Hi, our dealers keep losing operating-theatre orders because we have no stand to put under our microscope heads. I'd like a mobile floor stand for a surgical microscope, about 400 a year. The dealers install and service it themselves, so it needs ordinary tools and units they can swap. It should carry any head from 8 to 20 kg at least 1.15 m from the stand's centre, with 600 mm of height travel and at least 270° of swing. The surgeon moves it with one hand. When let go it stays there against a 20 N push at the mount, also if the power fails. Staff must be able to set how low it can come, and to change heads without the arm flying up.

The head hangs by a 30 f7 spigot, 52.5 mm long, with an M10 thread in its top end and a groove 6.6 wide and 3 deep, centred 28.5 from that end. It takes 24 V at 2 A through a 5-pole M12 socket, and daylight-white light through a guide with a 10 mm ferrule. The light source rides on the stand, dims, and needs a spare that a nurse can bring in within seconds. Mains is 115 or 230 V, 400 W at most. Theatres reach 35 °C, and everything gets wiped with disinfectant. One foot parks it. It goes through a door 1.0 m wide and 2.0 m high, stays under 250 kg, and meets IEC 60601-1: no tipping at 10° in transport or 5° in use, and no rolling off when parked on 10°.

Aim for a works cost of €9,000 and no more than €80,000 of tooling. We have turning, milling, sheet metal, welding, painting and electrical assembly. Nearby are foundries, forges, extruders, plastics moulders and formers, gear cutters, spring makers, printing bureaus, heat treaters and board makers.

## Design

**Twenty kilos at arm's length**

The worst case is the 20 kg head with the arm stretched straight out. I split the reach into a carrier arm of 450 mm on top of the column and a suspension arm that swivels at its tip. With 118 mm to the lift pins, 670 mm of link and 62 mm to the socket, the reach is 1,300 mm. One long arm would have fewer joints, but it couldn't fold back over the stand to pass a door. Each swivel turns ±160°.

For height I compare a telescopic column with a parallelogram arm. The column needs a drive and can't follow a hand, so the parallelogram wins. Links of 670 mm swinging ±32.5° give 2 × 670 × sin 32.5° = 720 mm, and the head stays upright.

The head, arm and lamp housing put about 41 kg·m on the column, or 400 Nm. On a steel tube of 110 × 6 mm that is only 8 MPa; stiffness decides the size. Its bending lets the head sag about 1 mm, where an 80 × 6 tube would give 2.7 mm.

Stability decides the base. The castor stems stand 334 mm to each side, and a wheel can trail 38 mm inward, so the tipping edge may be only 296 mm out. With 235 kg in all, the centre of mass moves 41 / 235 = 175 mm outward at a height of about 0.65 m. That leaves about 10° before it tips. An aluminium base of a third the weight would leave about 2° and fail. So the base is sand-cast iron, ballast and structure in one, with walls of 25 mm. A steel plate closes it from below.

**Balancing any head**

With the arm level, the 20 kg head asks for 196 N × 0.67 m = 131 Nm. The arm's own 10 kg or so adds about 33 Nm. The 8 kg head needs 86 Nm in all, the heavy one 164 Nm. A counterweight 300 mm behind the pins would have to be 56 kg, and would need changing with each head. I take a damped gas spring of 2,600 N and move its anchor instead. The anchor is a bronze nut on an M12 screw, and its 47 mm of travel changes the spring's lever from 27 to 74 mm. That gives 69 to 191 Nm, so the heavy head has 16 % in hand for spring tolerance and lost gas. The screw leans back 12°, so that the spring's moment follows the load's through the lift. Two 10 mm rods take the side thrust. A knob on the lower link turns the screw in 27 turns, through a chain and mitre gears at the lower pin.

The opposite knob moves a nut along the lower link. A forked lug on the upper link meets it, and that is the adjustable lower limit. Both ends of the lift have a polyurethane buffer under a steel washer.

The links are 6063 extrusions. The lower one, 76 mm wide, nests between the upper one's walls, which are 78 mm apart. The section comes ready from the die; outline, openings and the faces that set a fit are then routed. Hardened 12 mm pins run in needle bearings. A shim picked at assembly sets the upper link's side play.

**Staying put without power**

Motors and gearboxes would cost money and resist the hand. I use permanent magnet brakes, which close when the current stops. Long release bars on both sides of the lower link open all three. Each swivel has a 36 Nm brake. At full reach that holds 36 / 1.3 = 28 N. Each swivel runs in two tapered roller bearings with their seats 114 mm apart, so 400 Nm becomes about 3.5 kN on each, and a locknut takes out the play. An adjustable friction pad stops a released arm from drifting.

The lift has a 9 Nm brake behind a sector and pinion of 80 to 20 teeth: 36 Nm at the link, or 54 N at the mount. A sprung leaf beside the sector takes up the mesh's play.

This brake can't hold an arm whose head has been taken off. The spring then pushes up with as much as 191 − 33 = 158 Nm. For that, a hand-pulled 8 mm pin locks the lower link level, 88 mm from its pivot. It carries 1.8 kN, or at most 36 MPa in shear. A shutter moved by the link keeps the pin out at every other height.

For parking, jacking the stand onto feet means lifting 2,300 N. With 10 mm of lift and about 45 mm of pedal travel, that asks for some 500 N. I use four castors with central locking instead. Hexagon shafts run from the castors to the middle of the base, where two fingers on the pedal lift four levers. At 3 Nm a castor this needs about 200 N at the toe.

**Light and wires in a turning arm**

A halogen lamp is too yellow. An LED engine would last longer, but a xenon arc is a small source that suits a 6 mm light guide. Two 180 W lamps sit on an insulating turret, and half a turn of a knob brings in the spare. Only the lamp at the port touches the contacts. A slotted disc dims the light, since turning down the current would change an arc lamp's behaviour. Lamps, igniter and fan pull out to the rear as one module.

The fan moves about 5.6 l/s, so the air warms by 180 / (1.15 × 5.6) = 28 K. In a 35 °C theatre it leaves the lamp at 63 °C, under the 75 °C cut-out.

The power supplies and the control board ride on the carrier, behind the column, and both swivel brake coils are on that side too, so no wire crosses the first axis. The harness passes up through the hollow second shaft. A short straight run would be twisted too hard, so about 0.6 m lies free between two clamps. It lies untwisted at mid-swing, and ±160° makes 267° a metre against the cables' rated 360°. Nothing may be tied to it in between. An isolating transformer, with a voltage selector in the mains inlet, deals with 115 and 230 V.

**What 400 a year allows**

The tooling limit rules out injection moulds for the four large covers, so they are vacuum-formed from flame-retardant ABS. The carrier frame, pedal and handle plate are sand-cast aluminium on cheap patterns. Only the bezel, the collar and the bumper get injection moulds. Chassis and panels are laser-cut sheet.

Assembly starts with the column in the base, then castors, pedal and handle. Bearing cups are pressed into their housings on the bench, so no force goes through the rollers. The frame is lowered onto its shaft, then the finished arm into the frame, followed by the lamp housing with its harness, module and covers, then the electronics and the carrier's covers. To change the gas spring, a dealer locks the arm level, takes off the head and winds the anchor right up. That leaves 69 − 33 = 36 Nm upward, or 54 N at the mount. It equals the lift brake's rating, with nothing in hand for spring tolerance, so he can't rely on the brake: he holds the arm down by hand while he unscrews the level lock, then lets it rise to its top. How hard he may have to hold must be worked out from the spring's highest force before release. Then he takes off the lamp covers, draws the lower nose pin, swings the lower link down and winds the anchor right down, while the upper link follows upward. The spring is then fully out and comes off without force.

**Against the brief**

- Load of 8 to 20 kg: met with the arm level; evenness of balance over the whole lift to be tested.
- Reach 1,300 mm level and 1,195 mm at the ends of the lift, lift 720 mm, swing 320°: met.
- 20 N at the mount: met sideways by rating on a level floor, 28 N. Vertically it is 54 N less any balance error, which may take 34 N at most; not shown until that error is worked out over the whole lift from the spring's force curve.
- Power failure: all three brakes close and hold as above. Lower limit: met.
- Head change: not met yet, since the arm stays down only if staff lock it level first. That is the price of a small lift brake. An interlock must keep the pin home from before a head comes off until the next one is on and the spring set for it.
- Head spigot, power and light guide: met, with a 30 mm socket 53 deep, an M10 screw, two set screws for the groove, 24 V at 2 A through a 5-pole M12 socket, and a coupling for a 10 mm ferrule.
- Spare lamp and dimming: met.
- One-handed moving, one-foot parking, service with ordinary tools: to be tested.
- Door: met with the castors drawn. 1,880 mm high with the arm level; 805 mm over the base, 882 mm with castors swung outward. With the carrier pointing ahead and the arm folded 160°, the mount lies 850 × sin 20° = 291 mm to the side, inside the base.
- Mass: met, 215 kg.
- Tipping: about 10° stretched out and over 20° folded by estimate; to be tested.
- Parked on 10°: needs a friction of 0.18 at the wheels; to be tested.
- Mains power: 182 W of lamp and 134 W at 24 V make about 370 W at 85 % efficiency; to be tested.
- Heat at 35 °C, resistance to disinfectant, and the electrical and strength tests of IEC 60601-1: to be tested.
- Cost and tooling: not costed; both must be worked out against €9,000 and €80,000 before release. Formed covers, sand castings, extrusions and hand movement serve them.

Two weak spots remain. On an uneven floor, with the weight on two opposite castors, the loaded one may see 170 kg against its rated 150. All four must be rated for at least 200 kg, which leaves 30 for estimated masses and a longer trail; such a castor may also be taller, so the fit through a door and the tipping angle have to be worked out again. And I know of no stock push-push latch for the pedal's load, so we may have to build it.

The model that follows still has the old castors and no interlock. I won't release it until it has both changes, and a latch that is shown to bear the pedal's load.

design.py (build123d, millimetres) builds the pieces and their assembly, and ends with product, the parts list, where each made piece names the folder of its shop programs. Its other words: bodies: what moves as one, the first standing still; joins: how the copies of a body hold; joints: a tree, each at 0 in the pose drawn; stops: copies that meet at the end of a range; loops: pins that close a linkage; couples: gears, screws, belts and cables; followers: pushed along until they touch; rolls: how it runs on the floor; springs: their two ends; cables: drawn only; order: each copy with the way it comes from, and how far; show: about six seconds of the product at work; along: threaded on before the wire is fixed; in_place: wound, tied or threaded where it sits; carries: the load of its use; yearly: how many are made in a year; spec: the ratings, loads, sizes and flows of such a product; turn: leaves its place by turning; drives: what moves each axis; tools: tool points with their payload. Part 1 of 6:

FILE: design.py
"""Floor stand for a surgical microscope: base, column, carrier arm and spring-balanced suspension arm, held by three magnetic brakes."""

import functools
import math

from build123d import *


X, Y, Z = Vector(1, 0, 0), Vector(0, 1, 0), Vector(0, 0, 1)
SIDES = (1, -1)
PITCH = {2: 0.4, 3: 0.5, 4: 0.7, 5: 0.8, 6: 1, 8: 1.25, 10: 1.5, 12: 1.75, 16: 2}
CLEAR = {2: 2.4, 3: 3.4, 4: 4.5, 5: 5.5, 6: 6.6, 8: 9, 10: 11}
CLINCH = {3: 4.2, 4: 5.4}


def polar(radius, angle):
    return radius * math.cos(math.radians(angle)), radius * math.sin(math.radians(angle))


# Axes
column_top = 1300
carrier_reach, pivot_height = 450, 384
swivel_range = 160
link_length, pin_spacing, socket_offset = 670, 114, 62
pin_x, lower_pin_z = 118, 32
upper_pin_z = lower_pin_z + pin_spacing
lift_range = 32.5  # 360 mm up and down
ahead = 90  # the carrier's mid position points away from the handle
swivel_pose, fold_pose, lift_pose = 139, 158.5, 26

# Base
hub_height, hub_half, skirt_z = 250, 66, 60
crown_slope, crown_curve = 0.1, 0.00036
tip_centre, tip_radius, leg_taper, crotch_radius, base_front = 359, 46, 10.8, 140, -238
leg_angles = (45, 135, 225, 315)
arch_foot, arch_head, arch_z = 338, 392, 132
base_wall, base_roof, base_draft = 25, 28, 2
seat_d, seat_face, seat_depth, seat_floor, seat_boss_z = 100, hub_height - 2, 22, 220, 196
column_bolts = [polar(35, 30 + 60 * k) for k in range(6)]
castor_reach, castor_trail, wheel_d = 472, 38, 125
castor_spots = [polar(castor_reach, a) for a in leg_angles]
# Central-locking castors: stem 32 x 36 over a collar of 44, cam for a hexagon shaft of 12
stem_d, stem_length, stem_collar, stem_seat, cam_flats, cam_z, cam_turn = 32, 36, 44, arch_z + 3, 12, 157, 35
hexagon_play, hexagon_slack = 0.3, 2.5  # across the flats, in the cam and in the lever; degrees that a shaft turns before it drives its cam
shaft_way = (20, 166)  # width and roof of the channel that leads each shaft to its castor
leg_end, stem_screw_z, stem_screw_well, stem_screw_lead = 551, 143, 40, 0.8
hub_plate_half, hub_plate_t = 65, 2
base_plate_t, base_plate_reach = 5, 330

# Pedal and central castor lock
pedal_half, pedal_back, pedal_front, pedal_wall = 100, -248, -340, 6
pedal_bottom, pedal_top, pedal_toe = 72, 200, 164
pedal_pivot, pedal_swing, pedal_tie = (-105, 90), 12, (-145, 137)
pedal_arm, pedal_notch_half, pedal_notch_z = (50.5, 63), 72, 150
bracket_t, bracket_half = 5, 50
bracket_screws = [(s * 24, pedal_pivot[0]) for s in SIDES]
boss_bolts = [(s * 100, y) for s in SIDES for y in (-226, -168)]
base_plate_bolts = boss_bolts + [polar(187.5, a) for a in (0, 90, 180)]
catch_pin, catch_stroke, catch_top = (-185, 130), 18, 100  # the pedal latch
catch_bolts = [(s * 25, catch_pin[0] + t * 14) for s in SIDES for t in SIDES]
finger_span, finger_touch, finger_root = (-16, 32), -14.5, 128  # each finger's top lies level when the pedal is down
lever_seat, lever_length, lever_t, lever_hub, lever_nose = 48, 33, 8, 12, 6
lever_lead = 5  # degrees that a lever's hexagon stands ahead of its arm, so that the latched pedal holds each cam past its locking point
cam_rests = (0, 0, 2.2, 2.2)  # with the pedal up, the far cams lie on their stops and the near levers on the fingers
journal_d, journal_start, cross_size, cross_slot, keeper_t = 10, 7, 36, 10.3, 3  # where the four shafts meet
cross_screws = [polar(15, a) for a in (-45, 135)]

# Column and handle
column_d, column_wall, plug_flange, plug_spigot = 110, 6, 20, 18
weld_groove = 4
pilot_d = 40
flange_bolts = [polar(39, 30 + 60 * k) for k in range(6)]
support_z, support_screws, support_t, support_rise = 804, (7, 19), 3, 35
handle_d, handle_wall, handle_bend = 22, 1.5, 50
handle_corners = [(108, 185, 1108), (140, 70, 1066), (266, -378, 996)]
handle_screws, sleeve_d = (50, 165), 12  # along each side, from its kink
plate_bottom, plate_top, plate_front, plate_back = 1012, 1090, -135, 96
plate_wall, plate_hub, peg_x, peg_z, peg_flats = 10, (65, 68), 35, 1034, 13
plate_bore, plate_shift = column_d + 2.4, 1.1  # passes the column's weld and coat; four screws then draw its rear against the tube
plate_screws = [(angle, z) for angle in (60, 120) for z in (1022, 1046)]
collar_height, collar_foot, collar_neck, collar_wall = 44, 188, 130, 3

# Swivel cartridges, measured from the shaft's flange
CARTRIDGE = {1: dict(bore=50, race=80, width=20, flange=110, middle=46, housing=100, waist=72, nut=70, nut_t=11, stop=25.6),
             2: dict(bore=40, race=68, width=19, flange=76, middle=38, housing=82, waist=62, nut=58, nut_t=9, stop=21)}
flange_t, near_seat, far_seat, thread_end = 16, 18, 132, 165  # the locknut stands out of the housing, for a hook spanner
housing_seat, housing_end, housing_flange_d = 142, 154, 130
brake_circle, brake_foot, brake_face, hub_seat, shaft_end, hub_bore, cable_bore = 56, 166, 202, 204, 230, 30, 18
shield_t, hub_shim = 0.3, 1
frame_bolts = [polar(brake_circle, 90 * k) for k in range(4)]
brake_bolts = [polar(brake_circle, 45 + 90 * k) for k in range(4)]
key_z, key_length, key_w, key_h, keyway_depth, key_grip = 217, 20, 8, 7, 4, 0.04
stop_z, stop_length, stop_w, stop_key_h = 70, 45, 12, 12
drag_z, drag_angle, drag_pad_length, drag_stack, drag_stem_length, drag_thread = 104, 225, 37, 3.2, 32, 14

# Carrier arm, from the column's top; an outline's corner is (x, z, radius, draft of the edge that follows)
cover_wall = 3
housing_side = [(-300, -78, 22, 4), (-28, -164, 24, 4), (14, 138, 14, 10), (470, 258, 0, 0), (470, 310, 0, 8), (190, 292, 1500, 8), (-300, 176, 22, 2)]
housing_plan = [(-340, -40), (520, -40), (520, 63), (-40, 134, 1200), (-340, 92)]
beam_side = [(-80, -19, 0, 4), (560, 149, 0, 0), (560, 332, 0, 8), (-80, 186, 0, 0)]
beam_half, housing_edge, beam_edge = 77, 16, 12
neck_rings = [(284, -23, 97, 74), (335, -14, 82, 66), (384, 0, 42, 42)]  # z, shift along the arm, half length, half width
neck_top = pivot_height - 10
panel_window = (76, -64, 160)  # half width, bottom, top
socket_window = (104, -64, -6)  # half width, back, top
vent_count, vent_pitch, vent_first, vent_length, vent_width, beam_slope = 12, 9.6, (32, 128), 30, 5.4, 14.7
bumper_span, bumper_t, bumper_edge, plug_spot = (118, 318), 5, 55, (359, 175)
strip_spot, strip_size, strip_t, strip_slots, strip_pitch = (-4.4, 92), (106, 24), 1.5, 12, 8  # the black vent strips beside the beam
strip_holes, strip_hole_d = [3 * strip_pitch * (k - 1.5) for k in range(4)], 18  # in the cover behind each
cover_screw_y, beam_screws, top_screws, bezel_screw = 24, (130, 330), (80, 320), (-271, 47)
strap_half, strap_t, strap_screw_y = 20, 3, 12  # under the top seam of each housing
CARRIER_SEAM = dict(side=housing_side, facet=5, wall=cover_wall, span=(-278, 64), screws=(-255, -150, -50))

# Carrier frame and electronics
frame_half, frame_wall, boss_spans = 45, 8, {1: (30, housing_seat), 2: (pivot_height - housing_seat, 306)}
frame_windows, cover_rib_t, cover_rib_thread = [(150, 148), (285, 190)], 14, 11
tail_half, tail_bolts = 7, [(x, z) for x in (-78, -96) for z in (66, 120)]
clip_spots, tooling_holes = [(215, 118), (345, 158)], [(x, s * 24) for x in (110, 230, 352) for s in SIDES]  # the harness clamp, then the brake lead's clip
chassis_t, socket_panel_x, socket_panel_t = 2, -62, 2
socket_panel_screws, bezel_tab_x, bezel_tabs = [(-18, -115), (-18, -45)], -291, [(-22, -51), (-22, 139)]
transformer_spot, supply_spot, ballast_spot, earth_spot = (-160, -35), (-190, 88), (-187, 88), (-250, 20)
supply_screws = [(supply_spot[0] + s * 55, supply_spot[1] + s * 51) for s in SIDES]
ballast_screws = [(ballast_spot[0] + s * 71, ballast_spot[1] - s * 20) for s in SIDES]
board_spot, board_size, board_t, board_lift = (-160, -25), (150, 90), 1.6, 10
board_holes = [(s * 70, t * 40) for s in SIDES for t in SIDES]
arm_earth_spot, chassis_grommet, grommet_d = (-110, 165), (-254, -22), 24
inlet_spot, breaker_spot, bonding_spot, foot_socket_spot, remote_socket_spot = (-68, -75), (-68, -28), (-69, -127), (69, -50), (69, -100)
inlet_size, inlet_screw_z = (26, 42), 26
inlet_screws = [(inlet_spot[0], inlet_spot[1] + s * inlet_screw_z) for s in SIDES]

# Control panel, as (y, z) on the carrier's rear
bezel_face, bezel_back, bezel_wall, film_t, panel_board_x = -303, -295, 3, 0.5, -283
display_spot, display_window = (-12, 50), (32, 124)
dial_spots = [(-50, z) for z in (6, 50, 94)]
key_spots = [(14 - 22 * k, -30) for k in range(4)]
panel_board_spot, panel_board_size = (-13, 42), (106, 160)
panel_board_holes = [(y, z) for y in (-60, 34) for z in (-14, 72)]

# Pivot block and lamp box, from the top of the axis 2 shaft
box_wall, box_front, box_edge = 2.6, 115, 10
box_side = [(-288, -66, 14, 3), (-50, -4, 200, 3), (160, 22, 0, 0), (160, 198, 0, 3), (-288, 180, 14, 2)]
box_half = 79.5
box_plan = [(-330, -40), (190, -40), (190, 39), (-20, box_half, 150), (-210, box_half, 500), (-330, 75)]
box_window = (65, -48, 166)  # half width, bottom, top
box_screws = [(-46, 51), (-46, 165)]
cover_block_spots, cover_block_h = [(s * 60.25, z) for s in SIDES for z in (140, -32)], 20
BOX_SEAM = dict(side=box_side, facet=3, wall=box_wall, span=(-272, 55), screws=(-250, -150))
block_half, cheek_t, block_floor, block_back, block_front = 31.9, 10, 20, -56, pin_x + 13
slot_half = block_half - cheek_t
skim, block_skim = 0.5, (16, 42)  # what is milled off an extruded face that sets a fit; inside the block from this x, and up to this z beside the floor
washer_d, washer_t, washer_sink, side_play = 22, 2, 0.5, 0.1
side_shim_t, side_shim_spread = 1, 0.5  # the shim is picked that much thinner or thicker at most, to leave the upper link 0.1 to 0.2 of side play
link_face = block_half - washer_sink + washer_t + side_play
block_bolts = [(s * 26, t * 12) for s in SIDES for t in SIDES]
level_lock, lock_bracket_screws, lock_travel = (34, 58), [(-30, 58), (4, 58)], 12
lock_face, lock_thread, plunger_thread = 58, 18, 16
lock_seat_d = 8.2  # the pin's tip bears in the block's cheek, right behind the link
shutter_y, shutter_t, shutter_bore, shutter_dowel = 38.3, 1.5, 13, (-36, 6)  # the dowel is on the lower link
lamp_wall_screws = [(s * 27, z) for s in SIDES for z in (30, 140)]
lamp_sheet_t, lamp_floor, lamp_panel_x, lamp_panel_t = 1.5, 6, -285, 2
lamp_deck = lamp_floor + lamp_sheet_t
turret_spot, lamp_circle = (-12, 84), 25
port_spot = (turret_spot[0], turret_spot[1] + lamp_circle)
port_screws = [(port_spot[0], port_spot[1] + s * 13) for s in SIDES]
dimmer_spot, dimmer_d, dimmer_t, dimmer_lift, dimmer_range = (8, 96), 62, 1, 9, 180
servo_screws, horn_screws = [(dimmer_spot[0], dimmer_spot[1] + z) for z in (10, -20)], [(s * 4, 0) for s in SIDES]
heat_break = 1  # the washers between the servo's horn and the disc
filter_x, filter_d, filter_t, filter_washer_t = -73.5, 20, 1.1, 0.5  # the heat filter, between lamp and disc
holder_t, holder_half, holder_foot = 3, 17, (-45, -35)
filter_screws = [(port_spot[0], port_spot[1] + s * 12.6) for s in SIDES]  # their washers lap over the glass
holder_screws = [(sum(holder_foot) / 2, port_spot[1] + s * 9) for s in SIDES]
tie_spots, lamp_panel_screws = [(s * 58.5, 160.5) for s in SIDES], [(s * 50, 15.5) for s in SIDES]
lamp_dials, hour_meter_spot = [(s * 46, -12) for s in SIDES], (-14, -12)
lamp_earth_spot, wall_grommet, floor_grommet, floor_grommet_d = (-88, 52), (8, 149), (-268, 51), 14
cable_window, cable_window_size = (8.5, 32), (24, 21, 7)
arm_board_spot, arm_board_size, arm_board_lift, arm_board_holes = (-180, 54), (150, 30), 6.5, [(-70, -8), (-14, 3), (70, -8)]
# The arm board's plugs, no two alike: name: (x, y, length, width, height)
PLUGS = {"Arm plug": (49, 4, 31, 9, 17), "Head plug": (22, 7, 15, 6, 11), "Brake plug": (22, -6, 8, 9, 16), "Release plug": (6, -6, 6, 5, 10), "Dimmer plug": (4, 7, 10, 4, 9),
         "Module plug": (-14, -8, 16, 9, 16), "Light dial plug": (-34, 7, 8, 5, 10), "Spot dial plug": (-52, 7, 10, 6, 11), "Hour meter plug": (-50, -6, 8, 6, 11)}

# Harness through axis 2
HARNESS_CLAMP, LEAD_CLIP = dict(bore=13, wall=1.9, width=9, reach=15), dict(bore=3.2, wall=1, width=10, reach=10)  # reach: from the screw to the loop's middle
clamp_spot, clamp_pillar, clamp_access = (-HARNESS_CLAMP["reach"], 115), 13, 14  # the upper clamp's screw, which puts its loop on the axis; the hole for socket and key in the other cheek
LAY = {"arm": (3, 270), "lamp": (3.5, 90), "earth": (5.25, 180), "brake": (5, 0)}  # radius and angle of each cable in the bundle
loop_radius, loop_bearing, loop_top, loop_belly = 35, 30, 160, (330, 55, 121)  # the slack loop under the brake, which bends up into the shaft

# Lamp module, which pulls out of the lamp box's rear
module_window, module_gap, latch_spot, latch_travel = (-56, 32, 24, 156), 0.5, (18, 42), 4  # y and z of its edges
tray_bottom = module_window[2] + module_gap
tray_top, tray_front, module_travel = tray_bottom + lamp_panel_t, -125, 215
grille_slots = [*((y, 113 + 6 * k, width) for y, width in ((-40, 21), (-16, 21), (17, 14)) for k in range(7)), *((y, 37 + 6 * k, 21) for y in (-40, -16) for k in range(4))]
rail_x, rail_length, rail_offset, rail_width, rail_screws = -204, 148, 45, 10, (-60, 60)
bulkhead_x, bulkhead_t, bulkhead_top, turret_d, turret_t = -170.5, 10, 150, 86, 10
turret_x = bulkhead_x + bulkhead_t + 0.5
lamp_d, lamp_length, lamp_ear = 44, 72, 29
cathode_spots, anode_spots = ([(s * lamp_circle, s * t * lamp_ear) for s in SIDES] for t in SIDES)  # the backup lamp stands half a turn round
STUDS = {3: (cathode_spots, 3.98), 4: (anode_spots, 4.5)}  # thread: spots, hole in the turret
contact_spots = [(port_spot[0] + s * lamp_ear, port_spot[1]) for s in SIDES]
detent_offset = polar(math.hypot(lamp_circle, lamp_ear), -20)
detent_spot = (turret_spot[0] + detent_offset[0], turret_spot[1] + detent_offset[1])
notch_radius, notch_depth, switch_reach, switch_holes = 8, 1.2, 12, 9.5  # the switch opens 3.3 degrees off a station, and the contacts part at 7.5
turret_switch_z = turret_spot[1] + turret_d / 2 - notch_depth + switch_reach
turret_switch_screws = [(turret_spot[0] + s * switch_holes / 2, turret_switch_z) for s in SIDES]
probe_back, probe_boss, tray_earth_spot = 11, 24, (-179, -44)  # the cut-out stands that far behind the bulkhead, on a boss that far above the duct's axis
fan_spot, fan_depth, duct_spot, duct_d, duct_wall = (-22, 124), 38, (turret_spot[0], 112), 36, 2
fan_screws = [(fan_spot[0] + s * 25, fan_spot[1] + s * 25) for s in SIDES]
igniter_screws, bulkhead_screws = [(x, turret_spot[0]) for x in (-250, -200)], [(bulkhead_x + bulkhead_t / 2, turret_spot[0] + s * 28) for s in SIDES]
drawer_plug_screws, drawer_socket_screws = ([(x, turret_spot[0] + s * 15) for s in SIDES] for x in (tray_front - 10, tray_front + 17))

# Lift brake and balance gear
gear_module, sector_teeth, pinion_teeth, gear_width, gear_backlash, sector_half, pinion_bearing = 1.5, 80, 20, 6, 0.12, 38.25, 207
sector_t, sector_bore, leaf_t, leaf_tail_z, leaf_screw_x, sleeve_seat = 4, 16.03, 2, 10, 51, 15.97
leaf_lead = math.degrees(2 * gear_backlash / (gear_module * sector_teeth / 2))  # the sprung leaf stands ahead of the sector by the mesh's whole play
pinion_journal, hub_screw_z = 9.98, 12.5
pinion_spot = tuple(a + b for a, b in zip((pin_x, upper_pin_z), polar(gear_module * (sector_teeth + pinion_teeth) / 2, pinion_bearing)))
sector_screws = [(22, 0), (42, 16), (42, -16)]
lift_brake_screws = [(pinion_spot[0] + dx, pinion_spot[1] + dz) for dx, dz in (polar(24, 90 + 120 * k) for k in range(3))]
screw_rake = 12  # the balance screw leans back, so that the spring's moment follows the load's through the whole lift
screw_bottom, screw_top, screw_bearing_t, screw_bearing_screws = 34, 103, 10, (-13, 6)  # about the screw, from the lower pin
anchor_offset, anchor_half, anchor_drop = 20, 11, 7  # the eye lies that far ahead of the screw, and that far under the nut's middle
anchor_travel = screw_top - screw_bottom - 2 * anchor_half
guide_d, guide_length, guide_spots, guide_bush_d, guide_bush_bore = 10, 90, [(-3, s * 14) for s in SIDES], 12, 10.05
thrust_d, thrust_t, thrust_sink = 16, 5, 0.2
spring_eye, spring_tube, spring_rod, spring_shortest, spring_stroke = (488, -18), 305, 247, 327, 200  # 7 mm short of fully out with the arm at its top and the anchor wound down
chain_pitch, chain_y, chain_w, chain_h, sprocket_teeth, sprocket_tip, sprocket_t = 4.7625, -18.4, 6, 4.3, 16, 13.3, 2.1
sprocket_radius = chain_pitch / 2 / math.sin(math.pi / sprocket_teeth)
BALANCE_MITRE, LIMIT_MITRE = dict(module=1.5, teeth=18, hub_d=22, back=20.95, screw_z=18), dict(module=1, teeth=20, hub_d=16, back=18, screw_z=15)
flat_depth = 0.5  # under each set screw

# Links, along each from its inner pin
link_wall, pin_d, pin_seat, tube_d, tube_seat = 5, 11.98, 12, 22, 21.98
clip_groove, clip_t, pin_end = 9, 1.1, 3.5
upper_half, upper_skirt, web = 44, -78, (3, 8)
web_span, crown_apex, crown_radius = (45, 630), (241, 38), 4750
web_window = (430, 485, 17)  # from, to, inner edge: the cables hang through it in a slack loop
lid_start, lid_wrap, lid_t, lid_lock_x = -8, -40, 1.5, 612
end_radius = crown_radius - math.dist((crown_apex[0], crown_apex[1] - crown_radius), (link_length, 0))
end_angle = math.degrees(math.acos((link_length - crown_apex[0]) / (crown_radius - end_radius)))
lower_half, lower_floor, lower_top, lower_hump, lower_corner = 38, -38, 39, 92, 12
lower_groove, lower_skim = (21.5, 23.5, 0.8), (-26, 24, -14)  # edges and depth of the grooves underneath; from, to and bottom of the milled faces
knob_spot, boss_d, boss_t, scoop_radius = (193, 29), 76, 8, 40
boss_screws = [polar(22, 90 + 120 * k) for k in range(3)]
bar_span, bar_z, bar_height, bar_back, bar_travel, bar_springs = (252, 520), -2, 22, 28, 2, (275, 497)
bar_stop, bar_overtravel = (258, -18), 4
limit_y, limit_start, limit_post, limit_nut_length, limit_screws, carrier_y = 21.5, 222, 10, 22, (210, 300, 394), (4, 31)
slide_reach = pin_spacing * math.sin(math.radians(lift_range))
buffer_t, buffer_washer_t = 4, 2  # the washer spreads the fork's load over the whole buffer
buffer_stack = buffer_t + buffer_washer_t
lug_x, lug_width, lug_y = limit_start + limit_nut_length + buffer_stack + slide_reach, 20, (10, 15, 32)
lug_fork, lug_slot, lug_tip = -53, -61, knob_spot[1] - pin_spacing - 5  # with the arm level, the fork reaches 5 past the screw's axis
top_stop_x = lug_x + lug_width + slide_reach + buffer_stack
bar_rebate = (top_stop_x, 7, 6.5)  # where the fork passes behind the bar: its end, the half height that stays, its depth
lug_screws, clevis_screws = [(lug_x + d, 23.5) for d in (-20, 40)], (510, 565)
switch_x, switch_block_top, switch_block_screws = 445, -8, (431, 459)
switch_screws = [(switch_x + s * switch_holes / 2, bar_back - switch_reach) for s in SIDES]
guard_span, guard_pillars, guard_lift, guard_t = (425, 600), (476, 580), 50, 1.5

# Nose, from its lower pin
nose_half, nose_gap, nose_bottom, nose_web = 51.5, 44.5, -46, 34
nose_side = [(-25, nose_bottom, 8), (78, nose_bottom, 8), (80, 14, 20), (18, 138, 20), (-25, 138, 20)]
# Head coupling: spigot 30 f7 x 52.5 with M10 x 20 in its end, and a groove 6.6 wide and 3 deep whose middle lies 28.5 from that end
socket_d, socket_depth, socket_roof, coupling_screw_z, coupling_screw_gap = 30, 53, 8, 2, 4
securing_z, spigot_groove_d = -22, 24
head_well, well_lip = 18.6, 23  # round the mounting screw's head
recess_start, recess_length, recess_half, recess_depth, nose_cover_length, nose_cover_t = 10, 96, nose_gap - 4, 3, 108, 2
nose_cover_screws = [(52, s * 22) for s in SIDES]  # either side of the mounting screw
accessory_holes = [(5, 42, 70), (3, 43, 28)]  # thread, x and z, in each side
pin_screw_y = (nose_gap + nose_half) / 2
head_socket_spot, light_coupling_spot = [(45, s * 28) for s in SIDES]

CROSS = Rot(0, 0, leg_angles[0])
COLUMN = Location((0, 0, column_top), (0, 0, ahead))
CARRIER = Location((0, 0, column_top), (0, 0, ahead + swivel_pose))
PIVOT = CARRIER * Location((carrier_reach, 0, pivot_height), (0, 0, fold_pose))
UPPER = PIVOT * Location((pin_x, 0, upper_pin_z), (0, -lift_pose, 0))
LOWER = PIVOT * Location((pin_x, 0, lower_pin_z), (0, -lift_pose, 0))
NOSE = LOWER * Location((link_length, 0, 0), (0, lift_pose, 0))
RAKE = Location((pin_x, 0, lower_pin_z), (0, -screw_rake, 0))
SCREW = PIVOT * RAKE
ANCHOR = SCREW * Pos(anchor_offset, 0, screw_top - anchor_half)
ANCHOR_EYE = ANCHOR * Pos(0, 0, -anchor_drop)
SHAFT = {1: COLUMN, 2: PIVOT * Rot(180, 0, 0)}
HOUSING = {1: CARRIER, 2: CARRIER * Location((carrier_reach, 0, pivot_height), (180, 0, 0))}


# Features that many pieces share

def facing(point, way, x=None):
    """The place at a point whose z axis points that way."""
    return Plane(Vector(point), x_dir=x, z_dir=way).location


def rounded(corners):
    """A polygon; a corner's third number is its radius."""
    with BuildSketch(mode=Mode.PRIVATE) as outline:
        Polygon(*[c[:2] for c in corners], align=None)
        for x, y, *radius in corners:
            if radius and radius[0]:
                fillet(outline.vertices().sort_by_distance((x, y, 0))[0], radius[0])
    return outline.sketch


def oblong(length, width, radius):
    return rounded([(s * length / 2, t * width / 2, radius) for s, t in ((-1, -1), (1, -1), (1, 1), (-1, 1))])


def disc(d):
    with BuildSketch(mode=Mode.PRIVATE) as outline:
        Circle(d / 2)
    return outline.sketch


def broken(corners):
    """A polygon; a corner's third number is its chamfer."""
    points = []
    for before, (x, y, *size), after in zip(corners[-1:] + corners[:-1], corners, corners[1:] + corners[:1]):
        here = Vector(x, y)
        points += [tuple(here + (Vector(p[:2]) - here).normalized() * size[0])[:2] for p in (before, after)] if size else [(x, y)]
    return rounded(points)


def inset(corners, by):
    """The corners of an anticlockwise polygon whose edges have moved inward, all by one distance or each by its own."""
    by = by if isinstance(by, list) else [by] * len(corners)
    moved = []
    for k, corner in enumerate(corners):
        before, here, after = (Vector(corners[i % len(corners)][:2]) for i in (k - 1, k, k + 1))
        u, v = (here - before).normalized(), (after - here).normalized()
        turn = u.cross(v).Z
        point = here + (v * by[k - 1] - u * by[k]) / turn
        moved.append((point.X, point.Y, *(r - math.copysign(by[k], turn) * bool(r) for r in corner[2:3])))
    return moved


def block(x0, x1, y0, y1, z0, z1, mode=Mode.ADD):
    with Locations(((x0 + x1) / 2, (y0 + y1) / 2, (z0 + z1) / 2)):
        Box(abs(x1 - x0), abs(y1 - y0), abs(z1 - z0), mode=mode)


def rod(d, start, way, length, mode=Mode.ADD):
    with Locations(facing(start, way)):
        Cylinder(d / 2, length, align=(Align.CENTER, Align.CENTER, Align.MIN), mode=mode)


def taper(d, start, way, depth, end_d=0):
    with Locations(facing(start, way)):
        Cone(d / 2, end_d / 2, depth, align=(Align.CENTER, Align.CENTER, Align.MIN), mode=Mode.SUBTRACT)


def hole(d, start, way, depth, lead=0):
    """A plain hole, with a lead-in chamfer or countersink of that depth."""
    rod(d, start, way, depth, Mode.SUBTRACT)
    if lead:
        taper(d + 2 * lead, start, way, lead, d)


def countersunk(size, start, way, depth):
    hole(CLEAR[size], start, way, depth, (2.24 * size + 0.2 - CLEAR[size]) / 2)


def tapped(size, start, way, depth, pitch=None):
    """A blind thread, its core drilled three pitches deeper."""
    pitch = pitch or PITCH[size]
    core = round(size - pitch + 0.001, 1)
    hole(size, start, way, depth)
    hole(core, start, way, depth + 3 * pitch)
    taper(core, Vector(start) + Vector(way) * (depth + 3 * pitch), way, core * 0.3)


def across(sketch, y0, y1, mode=Mode.ADD):
    """Extrudes a side view (x, z) from y0 to y1."""
    extrude(Plane.XZ.offset(-y0) * sketch, abs(y1 - y0), dir=(0, y1 - y0, 0), mode=mode)


def along(sketch, x0, x1, mode=Mode.ADD):
    """Extrudes an end view (y, z) from x0 to x1."""
    extrude(Plane.YZ.offset(x0) * sketch, abs(x1 - x0), dir=(x1 - x0, 0, 0), mode=mode)


def upright(sketch, z0, z1, mode=Mode.ADD, lean=0):
    """Extrudes a plan from z0 to z1, its walls leaning in by a draft."""
    with BuildPart(mode=Mode.PRIVATE) as prism:
        extrude(Plane.XY.offset(z0) * sketch, abs(z1 - z0), dir=(0, 0, z1 - z0))
        if lean:
            draft([f for f in prism.faces() if abs(f.normal_at().Z) < 0.5], Plane((0, 0, z0), z_dir=(0, 0, z1 - z0)), lean)
    add(prism.part, mode=mode)


def turned(section, mode=Mode.ADD):
    """Revolves a half section (r, z) about z."""
    revolve(Plane.XZ * section, Axis.Z, mode=mode)


def bent_strip(path, t, radius):
    """The section of sheet that lies to the left of a path, bent with that inside radius."""
    points = [Vector(p) for p in path]
    normals = [(b - a).normalized().rotate(Axis.Z, 90) for a, b in zip(points, points[1:])]
    other = [p + (m + n) * (t / (1 + m.dot(n))) for p, m, n in zip(points, normals[:1] + normals, normals + normals[-1:])]
    left = [m.cross(n).Z > 0 for m, n in zip(normals, normals[1:])]
    radii = lambda outer: [0, *(radius + t * (turn == outer) for turn in left), 0]
    return rounded([(p.X, p.Y, r) for p, r in zip(points, radii(True))] + [(p.X, p.Y, r) for p, r in zip(other, radii(False))][::-1])


def gear_outline(teeth):
    """Involute teeth of 20 degrees, one centred on +x."""
    pitch, pressure = gear_module * teeth / 2, math.radians(20)
    base, root, tip = pitch * math.cos(pressure), pitch - 1.25 * gear_module, pitch + gear_module
    involute = lambda a: math.tan(a) - a
    half = lambda r: math.degrees((math.pi * gear_module / 2 - gear_backlash) / (2 * pitch) + involute(pressure) - involute(math.acos(min(base / r, 1))))
    radii = [max(root, base) + (tip - max(root, base)) * k / 5 for k in range(6)]
    edges = []
    for k in range(teeth):
        a, step = 360 * k / teeth, 360 / teeth
        for s in (-1, 1):
            edges.append(Edge.make_spline([Vector(polar(r, a + s * half(r))) for r in radii]))
            if root < base:
                edges.append(Edge.make_line(polar(root, a + s * half(root)), polar(base, a + s * half(root))))
        edges.append(Edge.make_three_point_arc(polar(tip, a - half(tip)), polar(tip, a), polar(tip, a + half(tip))))
        edges.append(Edge.make_three_point_arc(polar(root, a + half(root)), polar(root, a + step / 2), polar(root, a + step - half(root))))
    return Face(Wire(edges))


def sprocket_outline():
    """For bush chain 03C, with a tooth on +x."""
    apex, flank = sprocket_radius - 1.3 / math.sin(math.radians(28)), math.tan(math.radians(28))
    gap = rounded([(apex, 0, 1.3), (apex + 4.2, -4.2 * flank), (apex + 4.2, 4.2 * flank)])
    with BuildSketch(mode=Mode.PRIVATE) as outline:
        Circle(sprocket_tip)
        with PolarLocations(0, sprocket_teeth, 180 / sprocket_teeth):
            add(gap, mode=Mode.SUBTRACT)
    return outline.sketch


def flat(radius, z0, z1, s=1):
    """A flat for a set screw, on +x or -x of a shaft."""
    block(s * (radius - flat_depth), s * (radius + 1), -radius, radius, z0, z1, Mode.SUBTRACT)


def leaning_prism(side, depth, reach, back=10):
    """A side outline drawn out to y = reach, each face with its own draft and all of them moved in by depth."""
    corners = inset(side, [depth / math.cos(math.radians(c[3])) for c in side])
    with BuildPart(mode=Mode.PRIVATE) as prism:
        across(rounded([c[:2] for c in corners]), -back, reach)
        for a, b, (*_, lean) in zip(corners, corners[1:] + corners[:1], side):
            if lean:
                outward = Vector(b[1] - a[1], 0, a[0] - b[0]).normalized()
                draft(max(prism.faces(), key=lambda f: f.normal_at().dot(outward) - abs((f.center() - Vector(a[0], 0, a[1])).dot(outward)) / 1000), Plane.ZX, lean)
        for (x, z, _), (_, _, radius) in zip(corners, inset(side, depth)):
            if radius:
                fillet(prism.edges().filter_by(lambda e: e.bounding_box().size.Y > reach).sort_by_distance((x, 0, z))[0], radius)
    return prism.part


def blister(side, plan, edge, depth, reach):
    """Half of a cover's body: a leaning prism, crowned to its plan and rounded at the rim; an end without radii stays square."""
    with BuildPart(mode=Mode.PRIVATE) as body:
        add(leaning_prism(side, depth, reach))
        upright(rounded(inset(plan, depth)), -400, 400, Mode.INTERSECT)
        end = body.part.bounding_box().max.X
        fillet([e for e in body.edges() if e.bounding_box().min.Y > 20 and e.bounding_box().min.X < end - 1], edge - depth)
    return body.part


def on_facet(side, k, x, y, depth=0):
    """The place at x and y on the drafted face that follows corner k, that deep under it; z points out."""
    (x0, z0, _, lean), (x1, z1, *_) = side[k], side[(k + 1) % len(side)]
    outward = Vector(z1 - z0, 0, x0 - x1).normalized() * math.cos(math.radians(lean)) + Y * math.copysign(math.sin(math.radians(lean)), y)
    return facing(Vector(x, y, z0 - (outward.X * (x - x0) + outward.Y * y) / outward.Z) - outward * depth, outward)


def inward(place):
    """Start and direction of a hole under a place."""
    return place.position, -Plane(place).z_dir


# Base, pedal, column and handle

def base_plan():
    far = tip_centre + tip_radius / math.sin(math.radians(leg_taper)) / math.sqrt(2)
    flank = math.tan(math.radians(45 + leg_taper))
    crotch, front = far - far / flank, far - (far + base_front) * flank
    return [(far, far, tip_radius), (0, crotch, crotch_radius), (-far, far, tip_radius), (-crotch, 0, crotch_radius), (-far, -far, tip_radius),
            (-front, base_front, 120), (front, base_front, 120), (far, -far, tip_radius), (crotch, 0, crotch_radius)]


def base_crown(drop):
    """Four crowned slopes whose hips run out along the legs."""
    with BuildPart(mode=Mode.PRIVATE) as crown:
        loft([Plane.XY.offset(hub_height - drop - crown_slope * d - crown_curve * d * d)
              * rounded([(a * (hub_half + d), b * (hub_half + d), 14 + 0.45 * d) for a, b in ((1, 1), (-1, 1), (-1, -1), (1, -1))]) for d in (0, 140, 280, 420)])
        extrude(crown.faces().sort_by(Axis.Z)[0], 120)
    return crown.part


@functools.cache
def base_body():
    """The base's outside, down to the level of its skirt."""
    with BuildPart(mode=Mode.PRIVATE) as body:
        add(base_crown(0))
        upright(rounded(base_plan()), skirt_z, hub_height + 10, Mode.INTERSECT, base_draft)
        slopes = [f for f in body.faces() if 0.5 < f.normal_at().Z < 0.9999]
        fillet([e for e in body.edges() if sum(e in f.edges() for f in slopes) == 1 and e.bounding_box().max.Z < hub_height - 5], 10)
    return body.part


def base_arches():
    run = (arch_head - arch_foot) / (arch_z - skirt_z)
    with BuildPart(mode=Mode.PRIVATE) as arches:
        for angle in leg_angles:
            extrude(Plane.XZ.rotated((0, 0, angle)) * rounded([(arch_foot - 10 * run, skirt_z - 10), (600, skirt_z - 10), (600, arch_z), (arch_head, arch_z, 15)]), 110, both=True)
    return arches.part


@functools.cache
def base_hollow():
    """The room under the base, the arches over the castors, the channels for their shafts and the pedal's notch."""
    with BuildPart(mode=Mode.PRIVATE) as room:
        add(base_crown(base_roof))
        upright(rounded(inset(base_plan(), base_wall)), skirt_z - 10, hub_height, Mode.INTERSECT, base_draft)
        slopes = [f for f in room.faces() if 0.5 < f.normal_at().Z < 0.9999]
        fillet([e for e in room.edges() if sum(e in f.edges() for f in slopes) == 1 and e.bounding_box().max.Z < hub_height - base_roof - 5], 8)
        rod(2 * (arch_head + 14), (0, 0, 0), Z, hub_height, Mode.INTERSECT)
        turned(rounded([(0, seat_boss_z), (72, seat_boss_z, 8), (92, hub_height), (0, hub_height)]), Mode.SUBTRACT)
        for x, _ in boss_bolts[::2]:
            upright(rounded([(x - 15, base_front), (x + 15, base_front), (x + 15, -152, 12), (x - 15, -152, 12)]), skirt_z - 20, hub_height, Mode.SUBTRACT)
        block(-pedal_notch_half, pedal_notch_half, base_front - 30, base_front + 50, skirt_z - 10, pedal_notch_z)
        add(base_arches())
        with Locations((0, 0, arch_z - 1)), PolarLocations(castor_reach - 46, 4, leg_angles[0]):
            Box(80, shaft_way[0], shaft_way[1] - arch_z + 1, align=(Align.CENTER, Align.CENTER, Align.MIN))
    return room.part


def stem_screw(angle, radius):
    """A place on the axis of the screw that holds a castor's stem; z points out of the leg's end."""
    return facing((*polar(radius, angle), stem_screw_z), (*polar(1, angle), 0))


def seat_recess():
    """The cast recess in which the column's seat is bored."""
    with BuildPart(mode=Mode.PRIVATE) as recess:
        turned(rounded([(0, seat_floor), (seat_d / 2 - 4, seat_floor, 2), (seat_d / 2 - 3, hub_height + 5), (0, hub_height + 5)]))
    return recess.part


def make_base():
    with BuildPart() as base:
        add(base_body())
        add(base_hollow(), mode=Mode.SUBTRACT)
        add(seat_recess(), mode=Mode.SUBTRACT)
        hole(column_d + 2, (0, 0, hub_height), -Z, hub_height - seat_face)
        hole(seat_d, (0, 0, seat_face), -Z, seat_depth, 1)
        for x, y in column_bolts:
            hole(CLEAR[10], (x, y, seat_boss_z), Z, seat_floor - seat_boss_z)
        for angle, (x, y) in zip(leg_angles, castor_spots):
            hole(stem_collar + 4, (x, y, arch_z), Z, stem_seat - arch_z)
            hole(stem_d, (x, y, stem_seat), Z, stem_length + 1, 1)
            hole(8, *inward(stem_screw(angle, leg_end)), leg_end - castor_reach)
            hole(CLEAR[8], *inward(stem_screw(angle, leg_end)), stem_screw_well)
            taper(CLEAR[8] + 2 * (stem_screw_lead + 1), *inward(stem_screw(angle, leg_end + 1)), stem_screw_lead + 1, CLEAR[8])
        for spot in cross_screws:
            tapped(5, (CROSS * Pos(*spot, seat_boss_z)).position, Z, 15)
        for x, y in base_plate_bolts:
            tapped(8, (x, y, skirt_z), Z, 18)
    return base.part


def make_hub_plate():
    with BuildPart() as plate:
        upright(oblong(2 * hub_plate_half, 2 * hub_plate_half, 13), 0, hub_plate_t)
        hole(column_d + 1, (0, 0, 0), Z, hub_plate_t)
    return plate.part


def make_base_plate():
    """Closes the base from below, and carries the pedal and its latch."""
    under = skirt_z - base_plate_t
    with BuildPart() as plate:
        upright(rounded(inset(base_plan(), 2)), under, skirt_z)
        rod(2 * base_plate_reach, (0, 0, under), Z, base_plate_t, Mode.INTERSECT)
        for spots, d in ((base_plate_bolts, CLEAR[8]), (bracket_screws, CLEAR[6]), (catch_bolts, 5)):
            for spot in spots:
                hole(d, (*spot, under), Z, base_plate_t)
    return plate.part


def make_pedal_bracket():
    y, z = pedal_pivot
    with BuildPart() as bracket:
        across(bent_strip([(-bracket_half, z + 14), (-bracket_half, skirt_z), (bracket_half, skirt_z), (bracket_half, z + 14)], bracket_t, 6), y - 20, y + 20)
        hole(10.1, (-bracket_half, y, z), X, 2 * bracket_half)
        for spot in bracket_screws:
            hole(6, (*spot, skirt_z), Z, bracket_t)
    return bracket.part


def pedal_body(depth=0):
    """The pedal's outside, or the room that far inside it, which is open to the rear."""
    back = pedal_back + 30 * bool(depth)
    with BuildPart(mode=Mode.PRIVATE) as body:
        plan = [(-pedal_half, pedal_front + 22, 14), (0, pedal_front - 6, 220), (pedal_half, pedal_front + 22, 14), (pedal_half, back), (-pedal_half, back)]
        upright(rounded(inset(plan, depth)), pedal_bottom - depth, pedal_top + 10, lean=1.5)
        slope = (pedal_top - pedal_toe) / (pedal_back - pedal_front)
        along(rounded([(-400, 0), (-200, 0), *((y, pedal_top - 1.1 * depth + slope * (y - pedal_back)) for y in (-200, -400))]), -120, 120, Mode.INTERSECT)
        fillet([e for e in body.faces().sort_by(Axis.Z)[-1].edges() if e.bounding_box().min.Y < pedal_back - 10], 3 if depth else 5)
        if not depth:
            for y in (-272, -302):
                rod(5, (-120, y, pedal_top + slope * (y - pedal_back) + 1.3), X, 240, Mode.SUBTRACT)
    return body.part


def pedal_arm_side():
    """Each arm rests against the notch's roof, and comes down on the base plate; behind the pivot, its finger lifts the levers of two castors."""
    (y, z), (near, far) = pedal_pivot, finger_span
    swing, reach = math.radians(pedal_swing), base_front + 12 - y
    heel = z + (skirt_z - z - reach * math.sin(swing)) / math.cos(swing)
    top = lambda at: cam_z - lever_nose - (at - finger_touch) * math.tan(swing)
    return [(pedal_front + 15, 116), (base_front - 12, heel + 7), (y + reach, heel), (y, z - 18, 40), (far, finger_root - 10, 10), (far, top(far), 2), (near, top(near), 1), (near - 6, finger_root, 10),
            (y + 30, finger_root, 20), (y - 20, pedal_notch_z, 20), (pedal_back, pedal_notch_z), (pedal_back, pedal_top - 4), (pedal_front + 15, pedal_toe + 1)]


def pedal_casting():
    with BuildPart(mode=Mode.PRIVATE) as pedal:
        add(pedal_body())
        add(pedal_body(pedal_wall), mode=Mode.SUBTRACT)
        for s in SIDES:
            along(rounded(pedal_arm_side()), s * pedal_arm[0], s * pedal_arm[1])
        along(Pos(*pedal_tie) * oblong(30, 22, 3), -pedal_arm[0], pedal_arm[0])
    return pedal.part


def make_pedal():
    with BuildPart() as pedal:
        add(pedal_casting())
        for y, z in (pedal_pivot, catch_pin):
            hole(10.1, (-pedal_arm[1], y, z), X, 2 * pedal_arm[1])
    return pedal.part


def make_pedal_pin():
    groove, end = pedal_arm[1] + 0.3, pedal_arm[1] + 5
    half = [(5, groove), (4, groove), (4, groove + 1.1), (5, groove + 1.1), (5, end, 0.8), (0, end)]
    with BuildPart() as pin:
        turned(broken([(r, -z, *c) for r, z, *c in half[::-1]] + half))
    return pin.part


castor_shaft_end = castor_reach + stem_d / 2 - 2


def make_castor_shaft():
    """Drawn from the middle of the base: its hexagon turns the cam that locks a castor's wheels and swivel."""
    shoulder = cross_size / 2 + 1
    with BuildPart() as shaft:
        hexagon(cam_flats, shoulder, castor_shaft_end)
        turned(broken([(0, journal_start), (journal_d / 2, journal_start, 0.8), (journal_d / 2, shoulder), (0, shoulder)]))
    return shaft.part


def make_castor_lever():
    with BuildPart() as lever:
        with BuildSketch():
            Circle(lever_hub)
            with Locations(polar(lever_length, -lever_lead)):
                Circle(lever_nose)
            Polygon((0, 0), (lever_length, 0), (lever_length, lever_nose), (0, lever_hub), align=None, rotation=-lever_lead)
            RegularPolygon((cam_flats + hexagon_play) / 2, 6, major_radius=False, rotation=30, mode=Mode.SUBTRACT)
        extrude(amount=lever_t / 2, both=True)
        hole(5, (-lever_hub, 0, 0), X, lever_hub)
    return lever.part


def make_castor_shaft_bearing():
    """Hangs under the column's seat, with a slot for each shaft's journal."""
    bottom, half = cam_z - cross_slot / 2, cross_size / 2
    with BuildPart() as bearing:
        upright(oblong(cross_size, cross_size, 2), bottom, seat_boss_z)
        for x, y in ((half, cross_slot / 2), (cross_slot / 2, half)):
            block(-x, x, -y, y, bottom, bottom + cross_slot, Mode.SUBTRACT)
        for x, y in cross_screws:
            hole(CLEAR[5], (x, y, bottom), Z, seat_boss_z - bottom)
    return bearing.part


def make_castor_shaft_keeper():
    with BuildPart() as keeper:
        upright(oblong(cross_size, cross_size, 2), 0, keeper_t)
        for x, y in cross_screws:
            hole(CLEAR[5], (x, y, 0), Z, keeper_t)
    return keeper.part


def plate_screw(angle, z, radius=None):
    """A place on the axis of a screw that holds the handle plate, by default on its hub; z points out."""
    on_hub = plate_hub[0] + (plate_hub[1] - plate_hub[0]) * (z - plate_bottom + 20) / (plate_top - plate_bottom + 20) + 0.3
    return facing((*polar(radius or on_hub, angle), z), (*polar(1, angle), 0))


def make_column_tube():
    foot = seat_face + plug_flange
    with BuildPart() as tube:
        rod(column_d, (0, 0, foot), Z, column_top - plug_flange - foot)
        hole(column_d - 2 * column_wall, (0, 0, foot), Z, column_top)
        for s in SIDES:
            for z in support_screws:
                hole(5, (s * column_d / 2, 0, support_z + z), -s * X, 8)
        for spot in plate_screws:
            hole(6, *inward(plate_screw(*spot, column_d / 2)), 8)
    return tube.part

def make_column_foot():
    spigot, inner, length = seat_d / 2 - 0.08, column_d / 2 - column_wall - 0.2, seat_depth - 2
    with BuildPart() as foot:
        turned(broken([(12, -length), (spigot, -length, 1), (spigot, 0), (column_d / 2, 0, 0.5), (column_d / 2, plug_flange), (inner, plug_flange),
                       (inner, plug_flange + plug_spigot, 1), (12, plug_flange + plug_spigot)]))
        for x, y in column_bolts:
            tapped(10, (x, y, -length), Z, 22)
    return foot.part


def make_column_head():
    """The weld fills the groove under its flange, and is dressed flush: handle plate and collar go on over it."""
    inner, low = column_d / 2 - column_wall - 0.2, -plug_flange - plug_spigot
    with BuildPart() as head:
        turned(broken([(12, low), (inner, low, 1), (inner, -plug_flange), (column_d / 2, -plug_flange, weld_groove), (column_d / 2, 0, 0.5), (pilot_d / 2, 0, 0.5), (pilot_d / 2, -6), (12, -6)]))
        for x, y in flange_bolts:
            tapped(8, (x, y, 0), -Z, 16)
    return head.part


def make_cable_support():
    root, half = support_screws[1] + 15, 22
    tip = Vector(0, root) + Vector(polar(62, support_rise))
    with BuildPart() as support:
        across(bent_strip([tuple(tip)[:2], (0, root), (0, 0)], support_t, 3), -half, half)
        fillet(support.edges().filter_by(lambda e: abs(e.length - support_t) < 0.01 and e.center().X > 40), 18)
        for z in support_screws:
            hole(CLEAR[5], (0, 0, z), X, support_t)
    return support.part


def handle_path():
    """The loop's corners, from the seam in the middle of its rear bar."""
    _, y, z = handle_corners[0]
    return [(0.1, y, z), *handle_corners, *((-x, y, z) for x, y, z in handle_corners[::-1]), (-0.1, y, z)]


def handle_side(s, distance=0):
    """A place on the axis of one side of the handle; x runs forward along it, z points out, square to the plate's flank."""
    kink, corner = (Vector(s * x, y, z) for x, y, z in handle_corners[1:])
    run = (corner - kink).normalized()
    level = Z.cross(run).normalized() * s
    return facing(kink + run * distance, level * math.cos(math.radians(2)) + run.cross(level) * s * math.sin(math.radians(2)), run)


HANDLE_SCREWS = [handle_side(s, d) * Pos(0, 0, handle_d / 2) for s in SIDES for d in handle_screws]


def make_handle():
    with BuildPart() as handle:
        with BuildLine():
            FilletPolyline(*handle_path(), radius=handle_bend)
        with BuildSketch(Plane(handle_path()[0], z_dir=X)):
            Circle(handle_d / 2)
            Circle(handle_d / 2 - handle_wall, mode=Mode.SUBTRACT)
        sweep()
        for place in HANDLE_SCREWS:
            hole(sleeve_d + 0.1, *inward(place), handle_d)
    return handle.part


def make_handle_sleeve():
    """Welded through the handle, it bears the screw's clamping force."""
    with BuildPart() as sleeve:
        turned(rounded([(CLEAR[6] / 2, -handle_d), (sleeve_d / 2, -handle_d), (sleeve_d / 2, 0), (CLEAR[6] / 2, 0)]))
    return sleeve.part


def plate_level(y):
    """Height of the handle's side bars at y."""
    (_, y0, z0), (_, y1, z1) = handle_corners[1:]
    return z0 + (z1 - z0) * (y - y0) / (y1 - y0)


def plate_body(wall=0):
    """The handle plate's outside down to the level of its hub, or the room under a top of that thickness."""
    with BuildPart(mode=Mode.PRIVATE) as body:
        along(rounded([(-200, plate_bottom), (200, plate_bottom), *((y, plate_level(y) + 13 - wall) for y in (200, -200))]), -220, 220)
        for y, z, width, length in ((-14, plate_level(plate_front) + 6, 176, 124), (0, plate_top, collar_foot / 2 + 2, collar_foot / 2 + 1)):
            with BuildSketch(Plane((0, y, z - wall))):
                Ellipse(width - wall / 2, length - wall / 2)
        loft()
        plan = [(-185, plate_front, 45), (185, plate_front, 45), (135, plate_back - 16, 40), (0, plate_back + 10, 300), (-135, plate_back - 16, 40)]
        upright(rounded(inset(plan, 1.4 * wall)), plate_bottom, plate_top + 5, Mode.INTERSECT, 2)
        for s in SIDES:
            split(bisect_by=Plane(handle_side(s) * Pos(0, 0, -handle_d / 2 - 1.4 * wall)), keep=Keep.BOTTOM)
    return body.part


def plate_hollow():
    """What lies under the plate, round its hub."""
    with BuildPart(mode=Mode.PRIVATE) as room:
        along(rounded([(-200, plate_bottom - 10), (200, plate_bottom - 10), *((y, plate_level(y) - 13) for y in (200, -200))]), -220, 220)
        add(plate_body(plate_wall))
        turned(rounded([(0, plate_bottom - 20), (plate_hub[0], plate_bottom - 20), (plate_hub[1], plate_top), (0, plate_top)]), Mode.SUBTRACT)
    return room.part


def peg_place(s):
    lean = math.radians(2)
    return facing((s * peg_x, plate_front + (peg_z - plate_bottom) * math.tan(lean), peg_z), (0, -math.cos(lean), math.sin(lean)))


def make_handle_plate():
    with BuildPart() as plate:
        add(plate_body())
        add(plate_hollow(), mode=Mode.SUBTRACT)
        hole(plate_bore, (0, -plate_shift, plate_top), -Z, plate_top - plate_bottom, 1)
        for spot in plate_screws:
            countersunk(6, *inward(plate_screw(*spot)), 14)
        for s in SIDES:
            hole(6, *inward(peg_place(s)), 22)
        for place in HANDLE_SCREWS:
            hole(6, *inward(place * Pos(0, 0, -handle_d)), 22)
    return plate.part


def make_peg():
    """Two of these carry the foot panel while the stand is moved."""
    with BuildPart() as peg:
        turned(broken([(0, -10), (3, -10, 0.7), (3, -2.5), (2.3, -2.5), (2.3, 0), (6, 0), (6, 24), (8, 24), (8, 29, 1), (0, 29)]))
        for s in SIDES:  # spanner flats
            block(-8, 8, s * peg_flats / 2, s * 9, 24, 29, Mode.SUBTRACT)
    return peg.part


def collar_section(depth=0):
    corners = [(0, 0), (collar_foot / 2, 0), (collar_foot / 2 - 0.1, 3), (collar_neck / 2 + 6, 28, 30), (collar_neck / 2, collar_height, 4), (0, collar_height)]
    return rounded(inset(corners, [0, depth, depth, depth, depth, 0]))


def make_collar():
    with BuildPart() as collar:
        turned(collar_section())
        turned(collar_section(collar_wall), Mode.SUBTRACT)
        hole(plate_bore, (0, 0, 0), Z, collar_height)
    return collar.part


# Swivel cartridges

def shaft_section(n, stock=0):
    c = CARTRIDGE[n]
    seat, bore, hub = c["bore"] / 2, cable_bore / 2, hub_bore / 2 - 0.01
    return broken([(bore, -4, 1), (pilot_d / 2 - 0.01, -4, 0.5), (pilot_d / 2 - 0.01, 0), (c["flange"] / 2, 0, 0.5), (c["flange"] / 2, flange_t, 0.5), (seat + 3.5, flange_t), (seat + 3.5, near_seat),
                   (seat + 0.008 + stock, near_seat), (seat + 0.008 + stock, near_seat + c["width"] + 2, 0.8 + stock), (c["middle"] / 2, near_seat + c["width"] + 2), (c["middle"] / 2, far_seat - 2), (seat + stock, far_seat - 2, 0.8 + stock),
                   (seat + stock, far_seat + c["width"] - 5), (seat - 1.2, far_seat + c["width"] - 5), (seat - 1.2, far_seat + c["width"] - 1), (seat, far_seat + c["width"] - 1), (seat, thread_end, 1),
                   (18, thread_end), (18, hub_seat - hub_shim, 0.5), (hub, hub_seat - hub_shim), (hub, shaft_end, 1), (bore, shaft_end, 1)])


def stop_slot(width):
    with BuildSketch(mode=Mode.PRIVATE) as slot:
        with Locations((0, stop_z)):
            SlotCenterToCenter(stop_length, width, rotation=90)
    return slot.sketch


def swivel_shaft(n):
    with BuildPart() as shaft:
        turned(shaft_section(n))
        with BuildSketch(Plane.YZ.offset(hub_bore / 2 - keyway_depth)):
            with Locations((0, key_z)):
                SlotOverall(key_length, key_w - key_grip, rotation=90)
        extrude(amount=keyway_depth + 1, mode=Mode.SUBTRACT)
        along(stop_slot(key_w - key_grip), (CARTRIDGE[n]["middle"] - stop_key_h) / 2, CARTRIDGE[n]["middle"] / 2, Mode.SUBTRACT)
        for x, y in flange_bolts if n == 1 else block_bolts:
            (countersunk if n == 1 else hole)(8, (x, y, flange_t), -Z, flange_t)
    return shaft.part


def make_column_shaft():
    return swivel_shaft(1)


def make_elbow_shaft():
    return swivel_shaft(2)


def make_stop_key():
    """Pressed into a shaft's waist, out of which half of it stands."""
    with BuildPart() as key:
        along(stop_slot(key_w), -stop_key_h / 2, stop_key_h / 2)
    return key.part


def housing_section(n):
    c = CARTRIDGE[n]
    race, waist, outside = c["race"] / 2 - 0.02, c["waist"] / 2, c["housing"] / 2 - 0.08
    return broken([(race, near_seat, 1), (outside, near_seat, 1), (outside, housing_seat), (housing_flange_d / 2, housing_seat, 0.5), (housing_flange_d / 2, housing_end, 0.5), (race, housing_end, 1),
                   (race, far_seat), (waist, far_seat), (waist, near_seat + c["width"]), (race, near_seat + c["width"])])


def drag_place(radius):
    return facing((*polar(radius, drag_angle), drag_z), (*polar(1, drag_angle), 0))


def swivel_housing(n):
    outside = CARTRIDGE[n]["housing"] / 2
    with BuildPart() as housing:
        turned(housing_section(n))
        along(stop_slot(stop_w), -outside, -20, Mode.SUBTRACT)
        hole(14, *inward(drag_place(outside)), 20)
        for x, y in frame_bolts:
            hole(CLEAR[6], (x, y, housing_end), -Z, housing_end - housing_seat)
            hole(11, (x, y, housing_end), -Z, 6.5)
        for x, y in brake_bolts:
            hole(6, (x, y, housing_end), -Z, housing_end - housing_seat)
    return housing.part


def make_column_housing():
    return swivel_housing(1)


def make_elbow_housing():
    return swivel_housing(2)


def swivel_stop(n):
    """Set in a housing's wall; at each end of the swivel the shaft's stop key meets one of its bevels."""
    tip, back, half, angle = CARTRIDGE[n]["stop"], CARTRIDGE[n]["housing"] / 2 - 0.8, stop_w / 2 + 0.04, math.radians(180 - swivel_range)
    bevel = [(tip, (tip * math.sin(angle) - key_w / 2) / math.cos(angle)), ((half * math.cos(angle) + key_w / 2) / math.sin(angle), half), (back, half)]
    with BuildPart() as stop:
        upright(rounded(bevel + [(x, -y) for x, y in bevel[::-1]]), -stop_length / 2, stop_length / 2)
    return stop.part


def make_column_stop():
    return swivel_stop(1)


def make_elbow_stop():
    return swivel_stop(2)


def make_drag_stem():
    """Screwed M14 x 1.5 into a housing; an M12 set screw in its end loads the cup springs."""
    with BuildPart() as stem:
        turned(broken([(5.1, -drag_thread), (7, -drag_thread, 0.9), (7, -2.5), (6.05, -2.5), (6.05, 0), (10.5, 0), (10.5, drag_stem_length, 0.8), (6, drag_stem_length), (6, drag_stem_length - 21), (5.1, drag_stem_length - 21)]))
        for s in SIDES:
            block(-11, 11, s * 9.5, s * 11, drag_stem_length - 8, drag_stem_length, Mode.SUBTRACT)
    return stem.part


def make_drag_pad():
    with BuildPart() as pad:
        turned(broken([(0, 0), (5.03, 0, 0.5), (5.03, drag_pad_length, 0.3), (2.5, drag_pad_length), (2.5, drag_pad_length + drag_stack - 1, 0.3), (0, drag_pad_length + drag_stack - 1)]))
    return pad.part


# Carrier arm

def seam_screws(seam, s):
    """Where one cover is screwed to the strap under its top seam."""
    return [on_facet(seam["side"], seam["facet"], x, s * strap_screw_y) for x in seam["screws"]]


def seam_ridge(seam):
    """The place on the covers' inside where a strap begins; x runs along the seam."""
    start, end = (on_facet(seam["side"], seam["facet"], x, 0).position for x in seam["span"])
    run = (end - start).normalized()
    lean = math.radians(seam["side"][seam["facet"]][3])
    return facing(start, run.cross(Y), run) * Pos(0, 0, -seam["wall"] / math.cos(lean)), (end - start).length, lean


def seam_strap(seam):
    """Bedded in sealant, it closes the seam from below and ties the two covers together."""
    ridge, length, lean = seam_ridge(seam)
    drop = -strap_half * math.tan(lean)
    with BuildPart() as strap:
        along(bent_strip([(strap_half, drop), (0, 0), (-strap_half, drop)], strap_t, strap_t), 0, length)
        for s in SIDES:
            for place in seam_screws(seam, s):
                hole(4, *inward(ridge.inverse() * place), 8)
    return strap.part


def make_carrier_strap():
    return seam_strap(CARRIER_SEAM)


def cover_screws(s, depth=0):
    """Where the screws of one carrier cover sit: under the arm, on its top, and under the control panel."""
    y = s * cover_screw_y
    return [*(on_facet(beam_side, 0, x, y, depth) for x in beam_screws), on_facet(housing_side, 5, top_screws[0], y, depth),
            on_facet(housing_side, 4, top_screws[1], y, depth), on_facet(housing_side, 0, bezel_screw[0], s * bezel_screw[1], depth)]
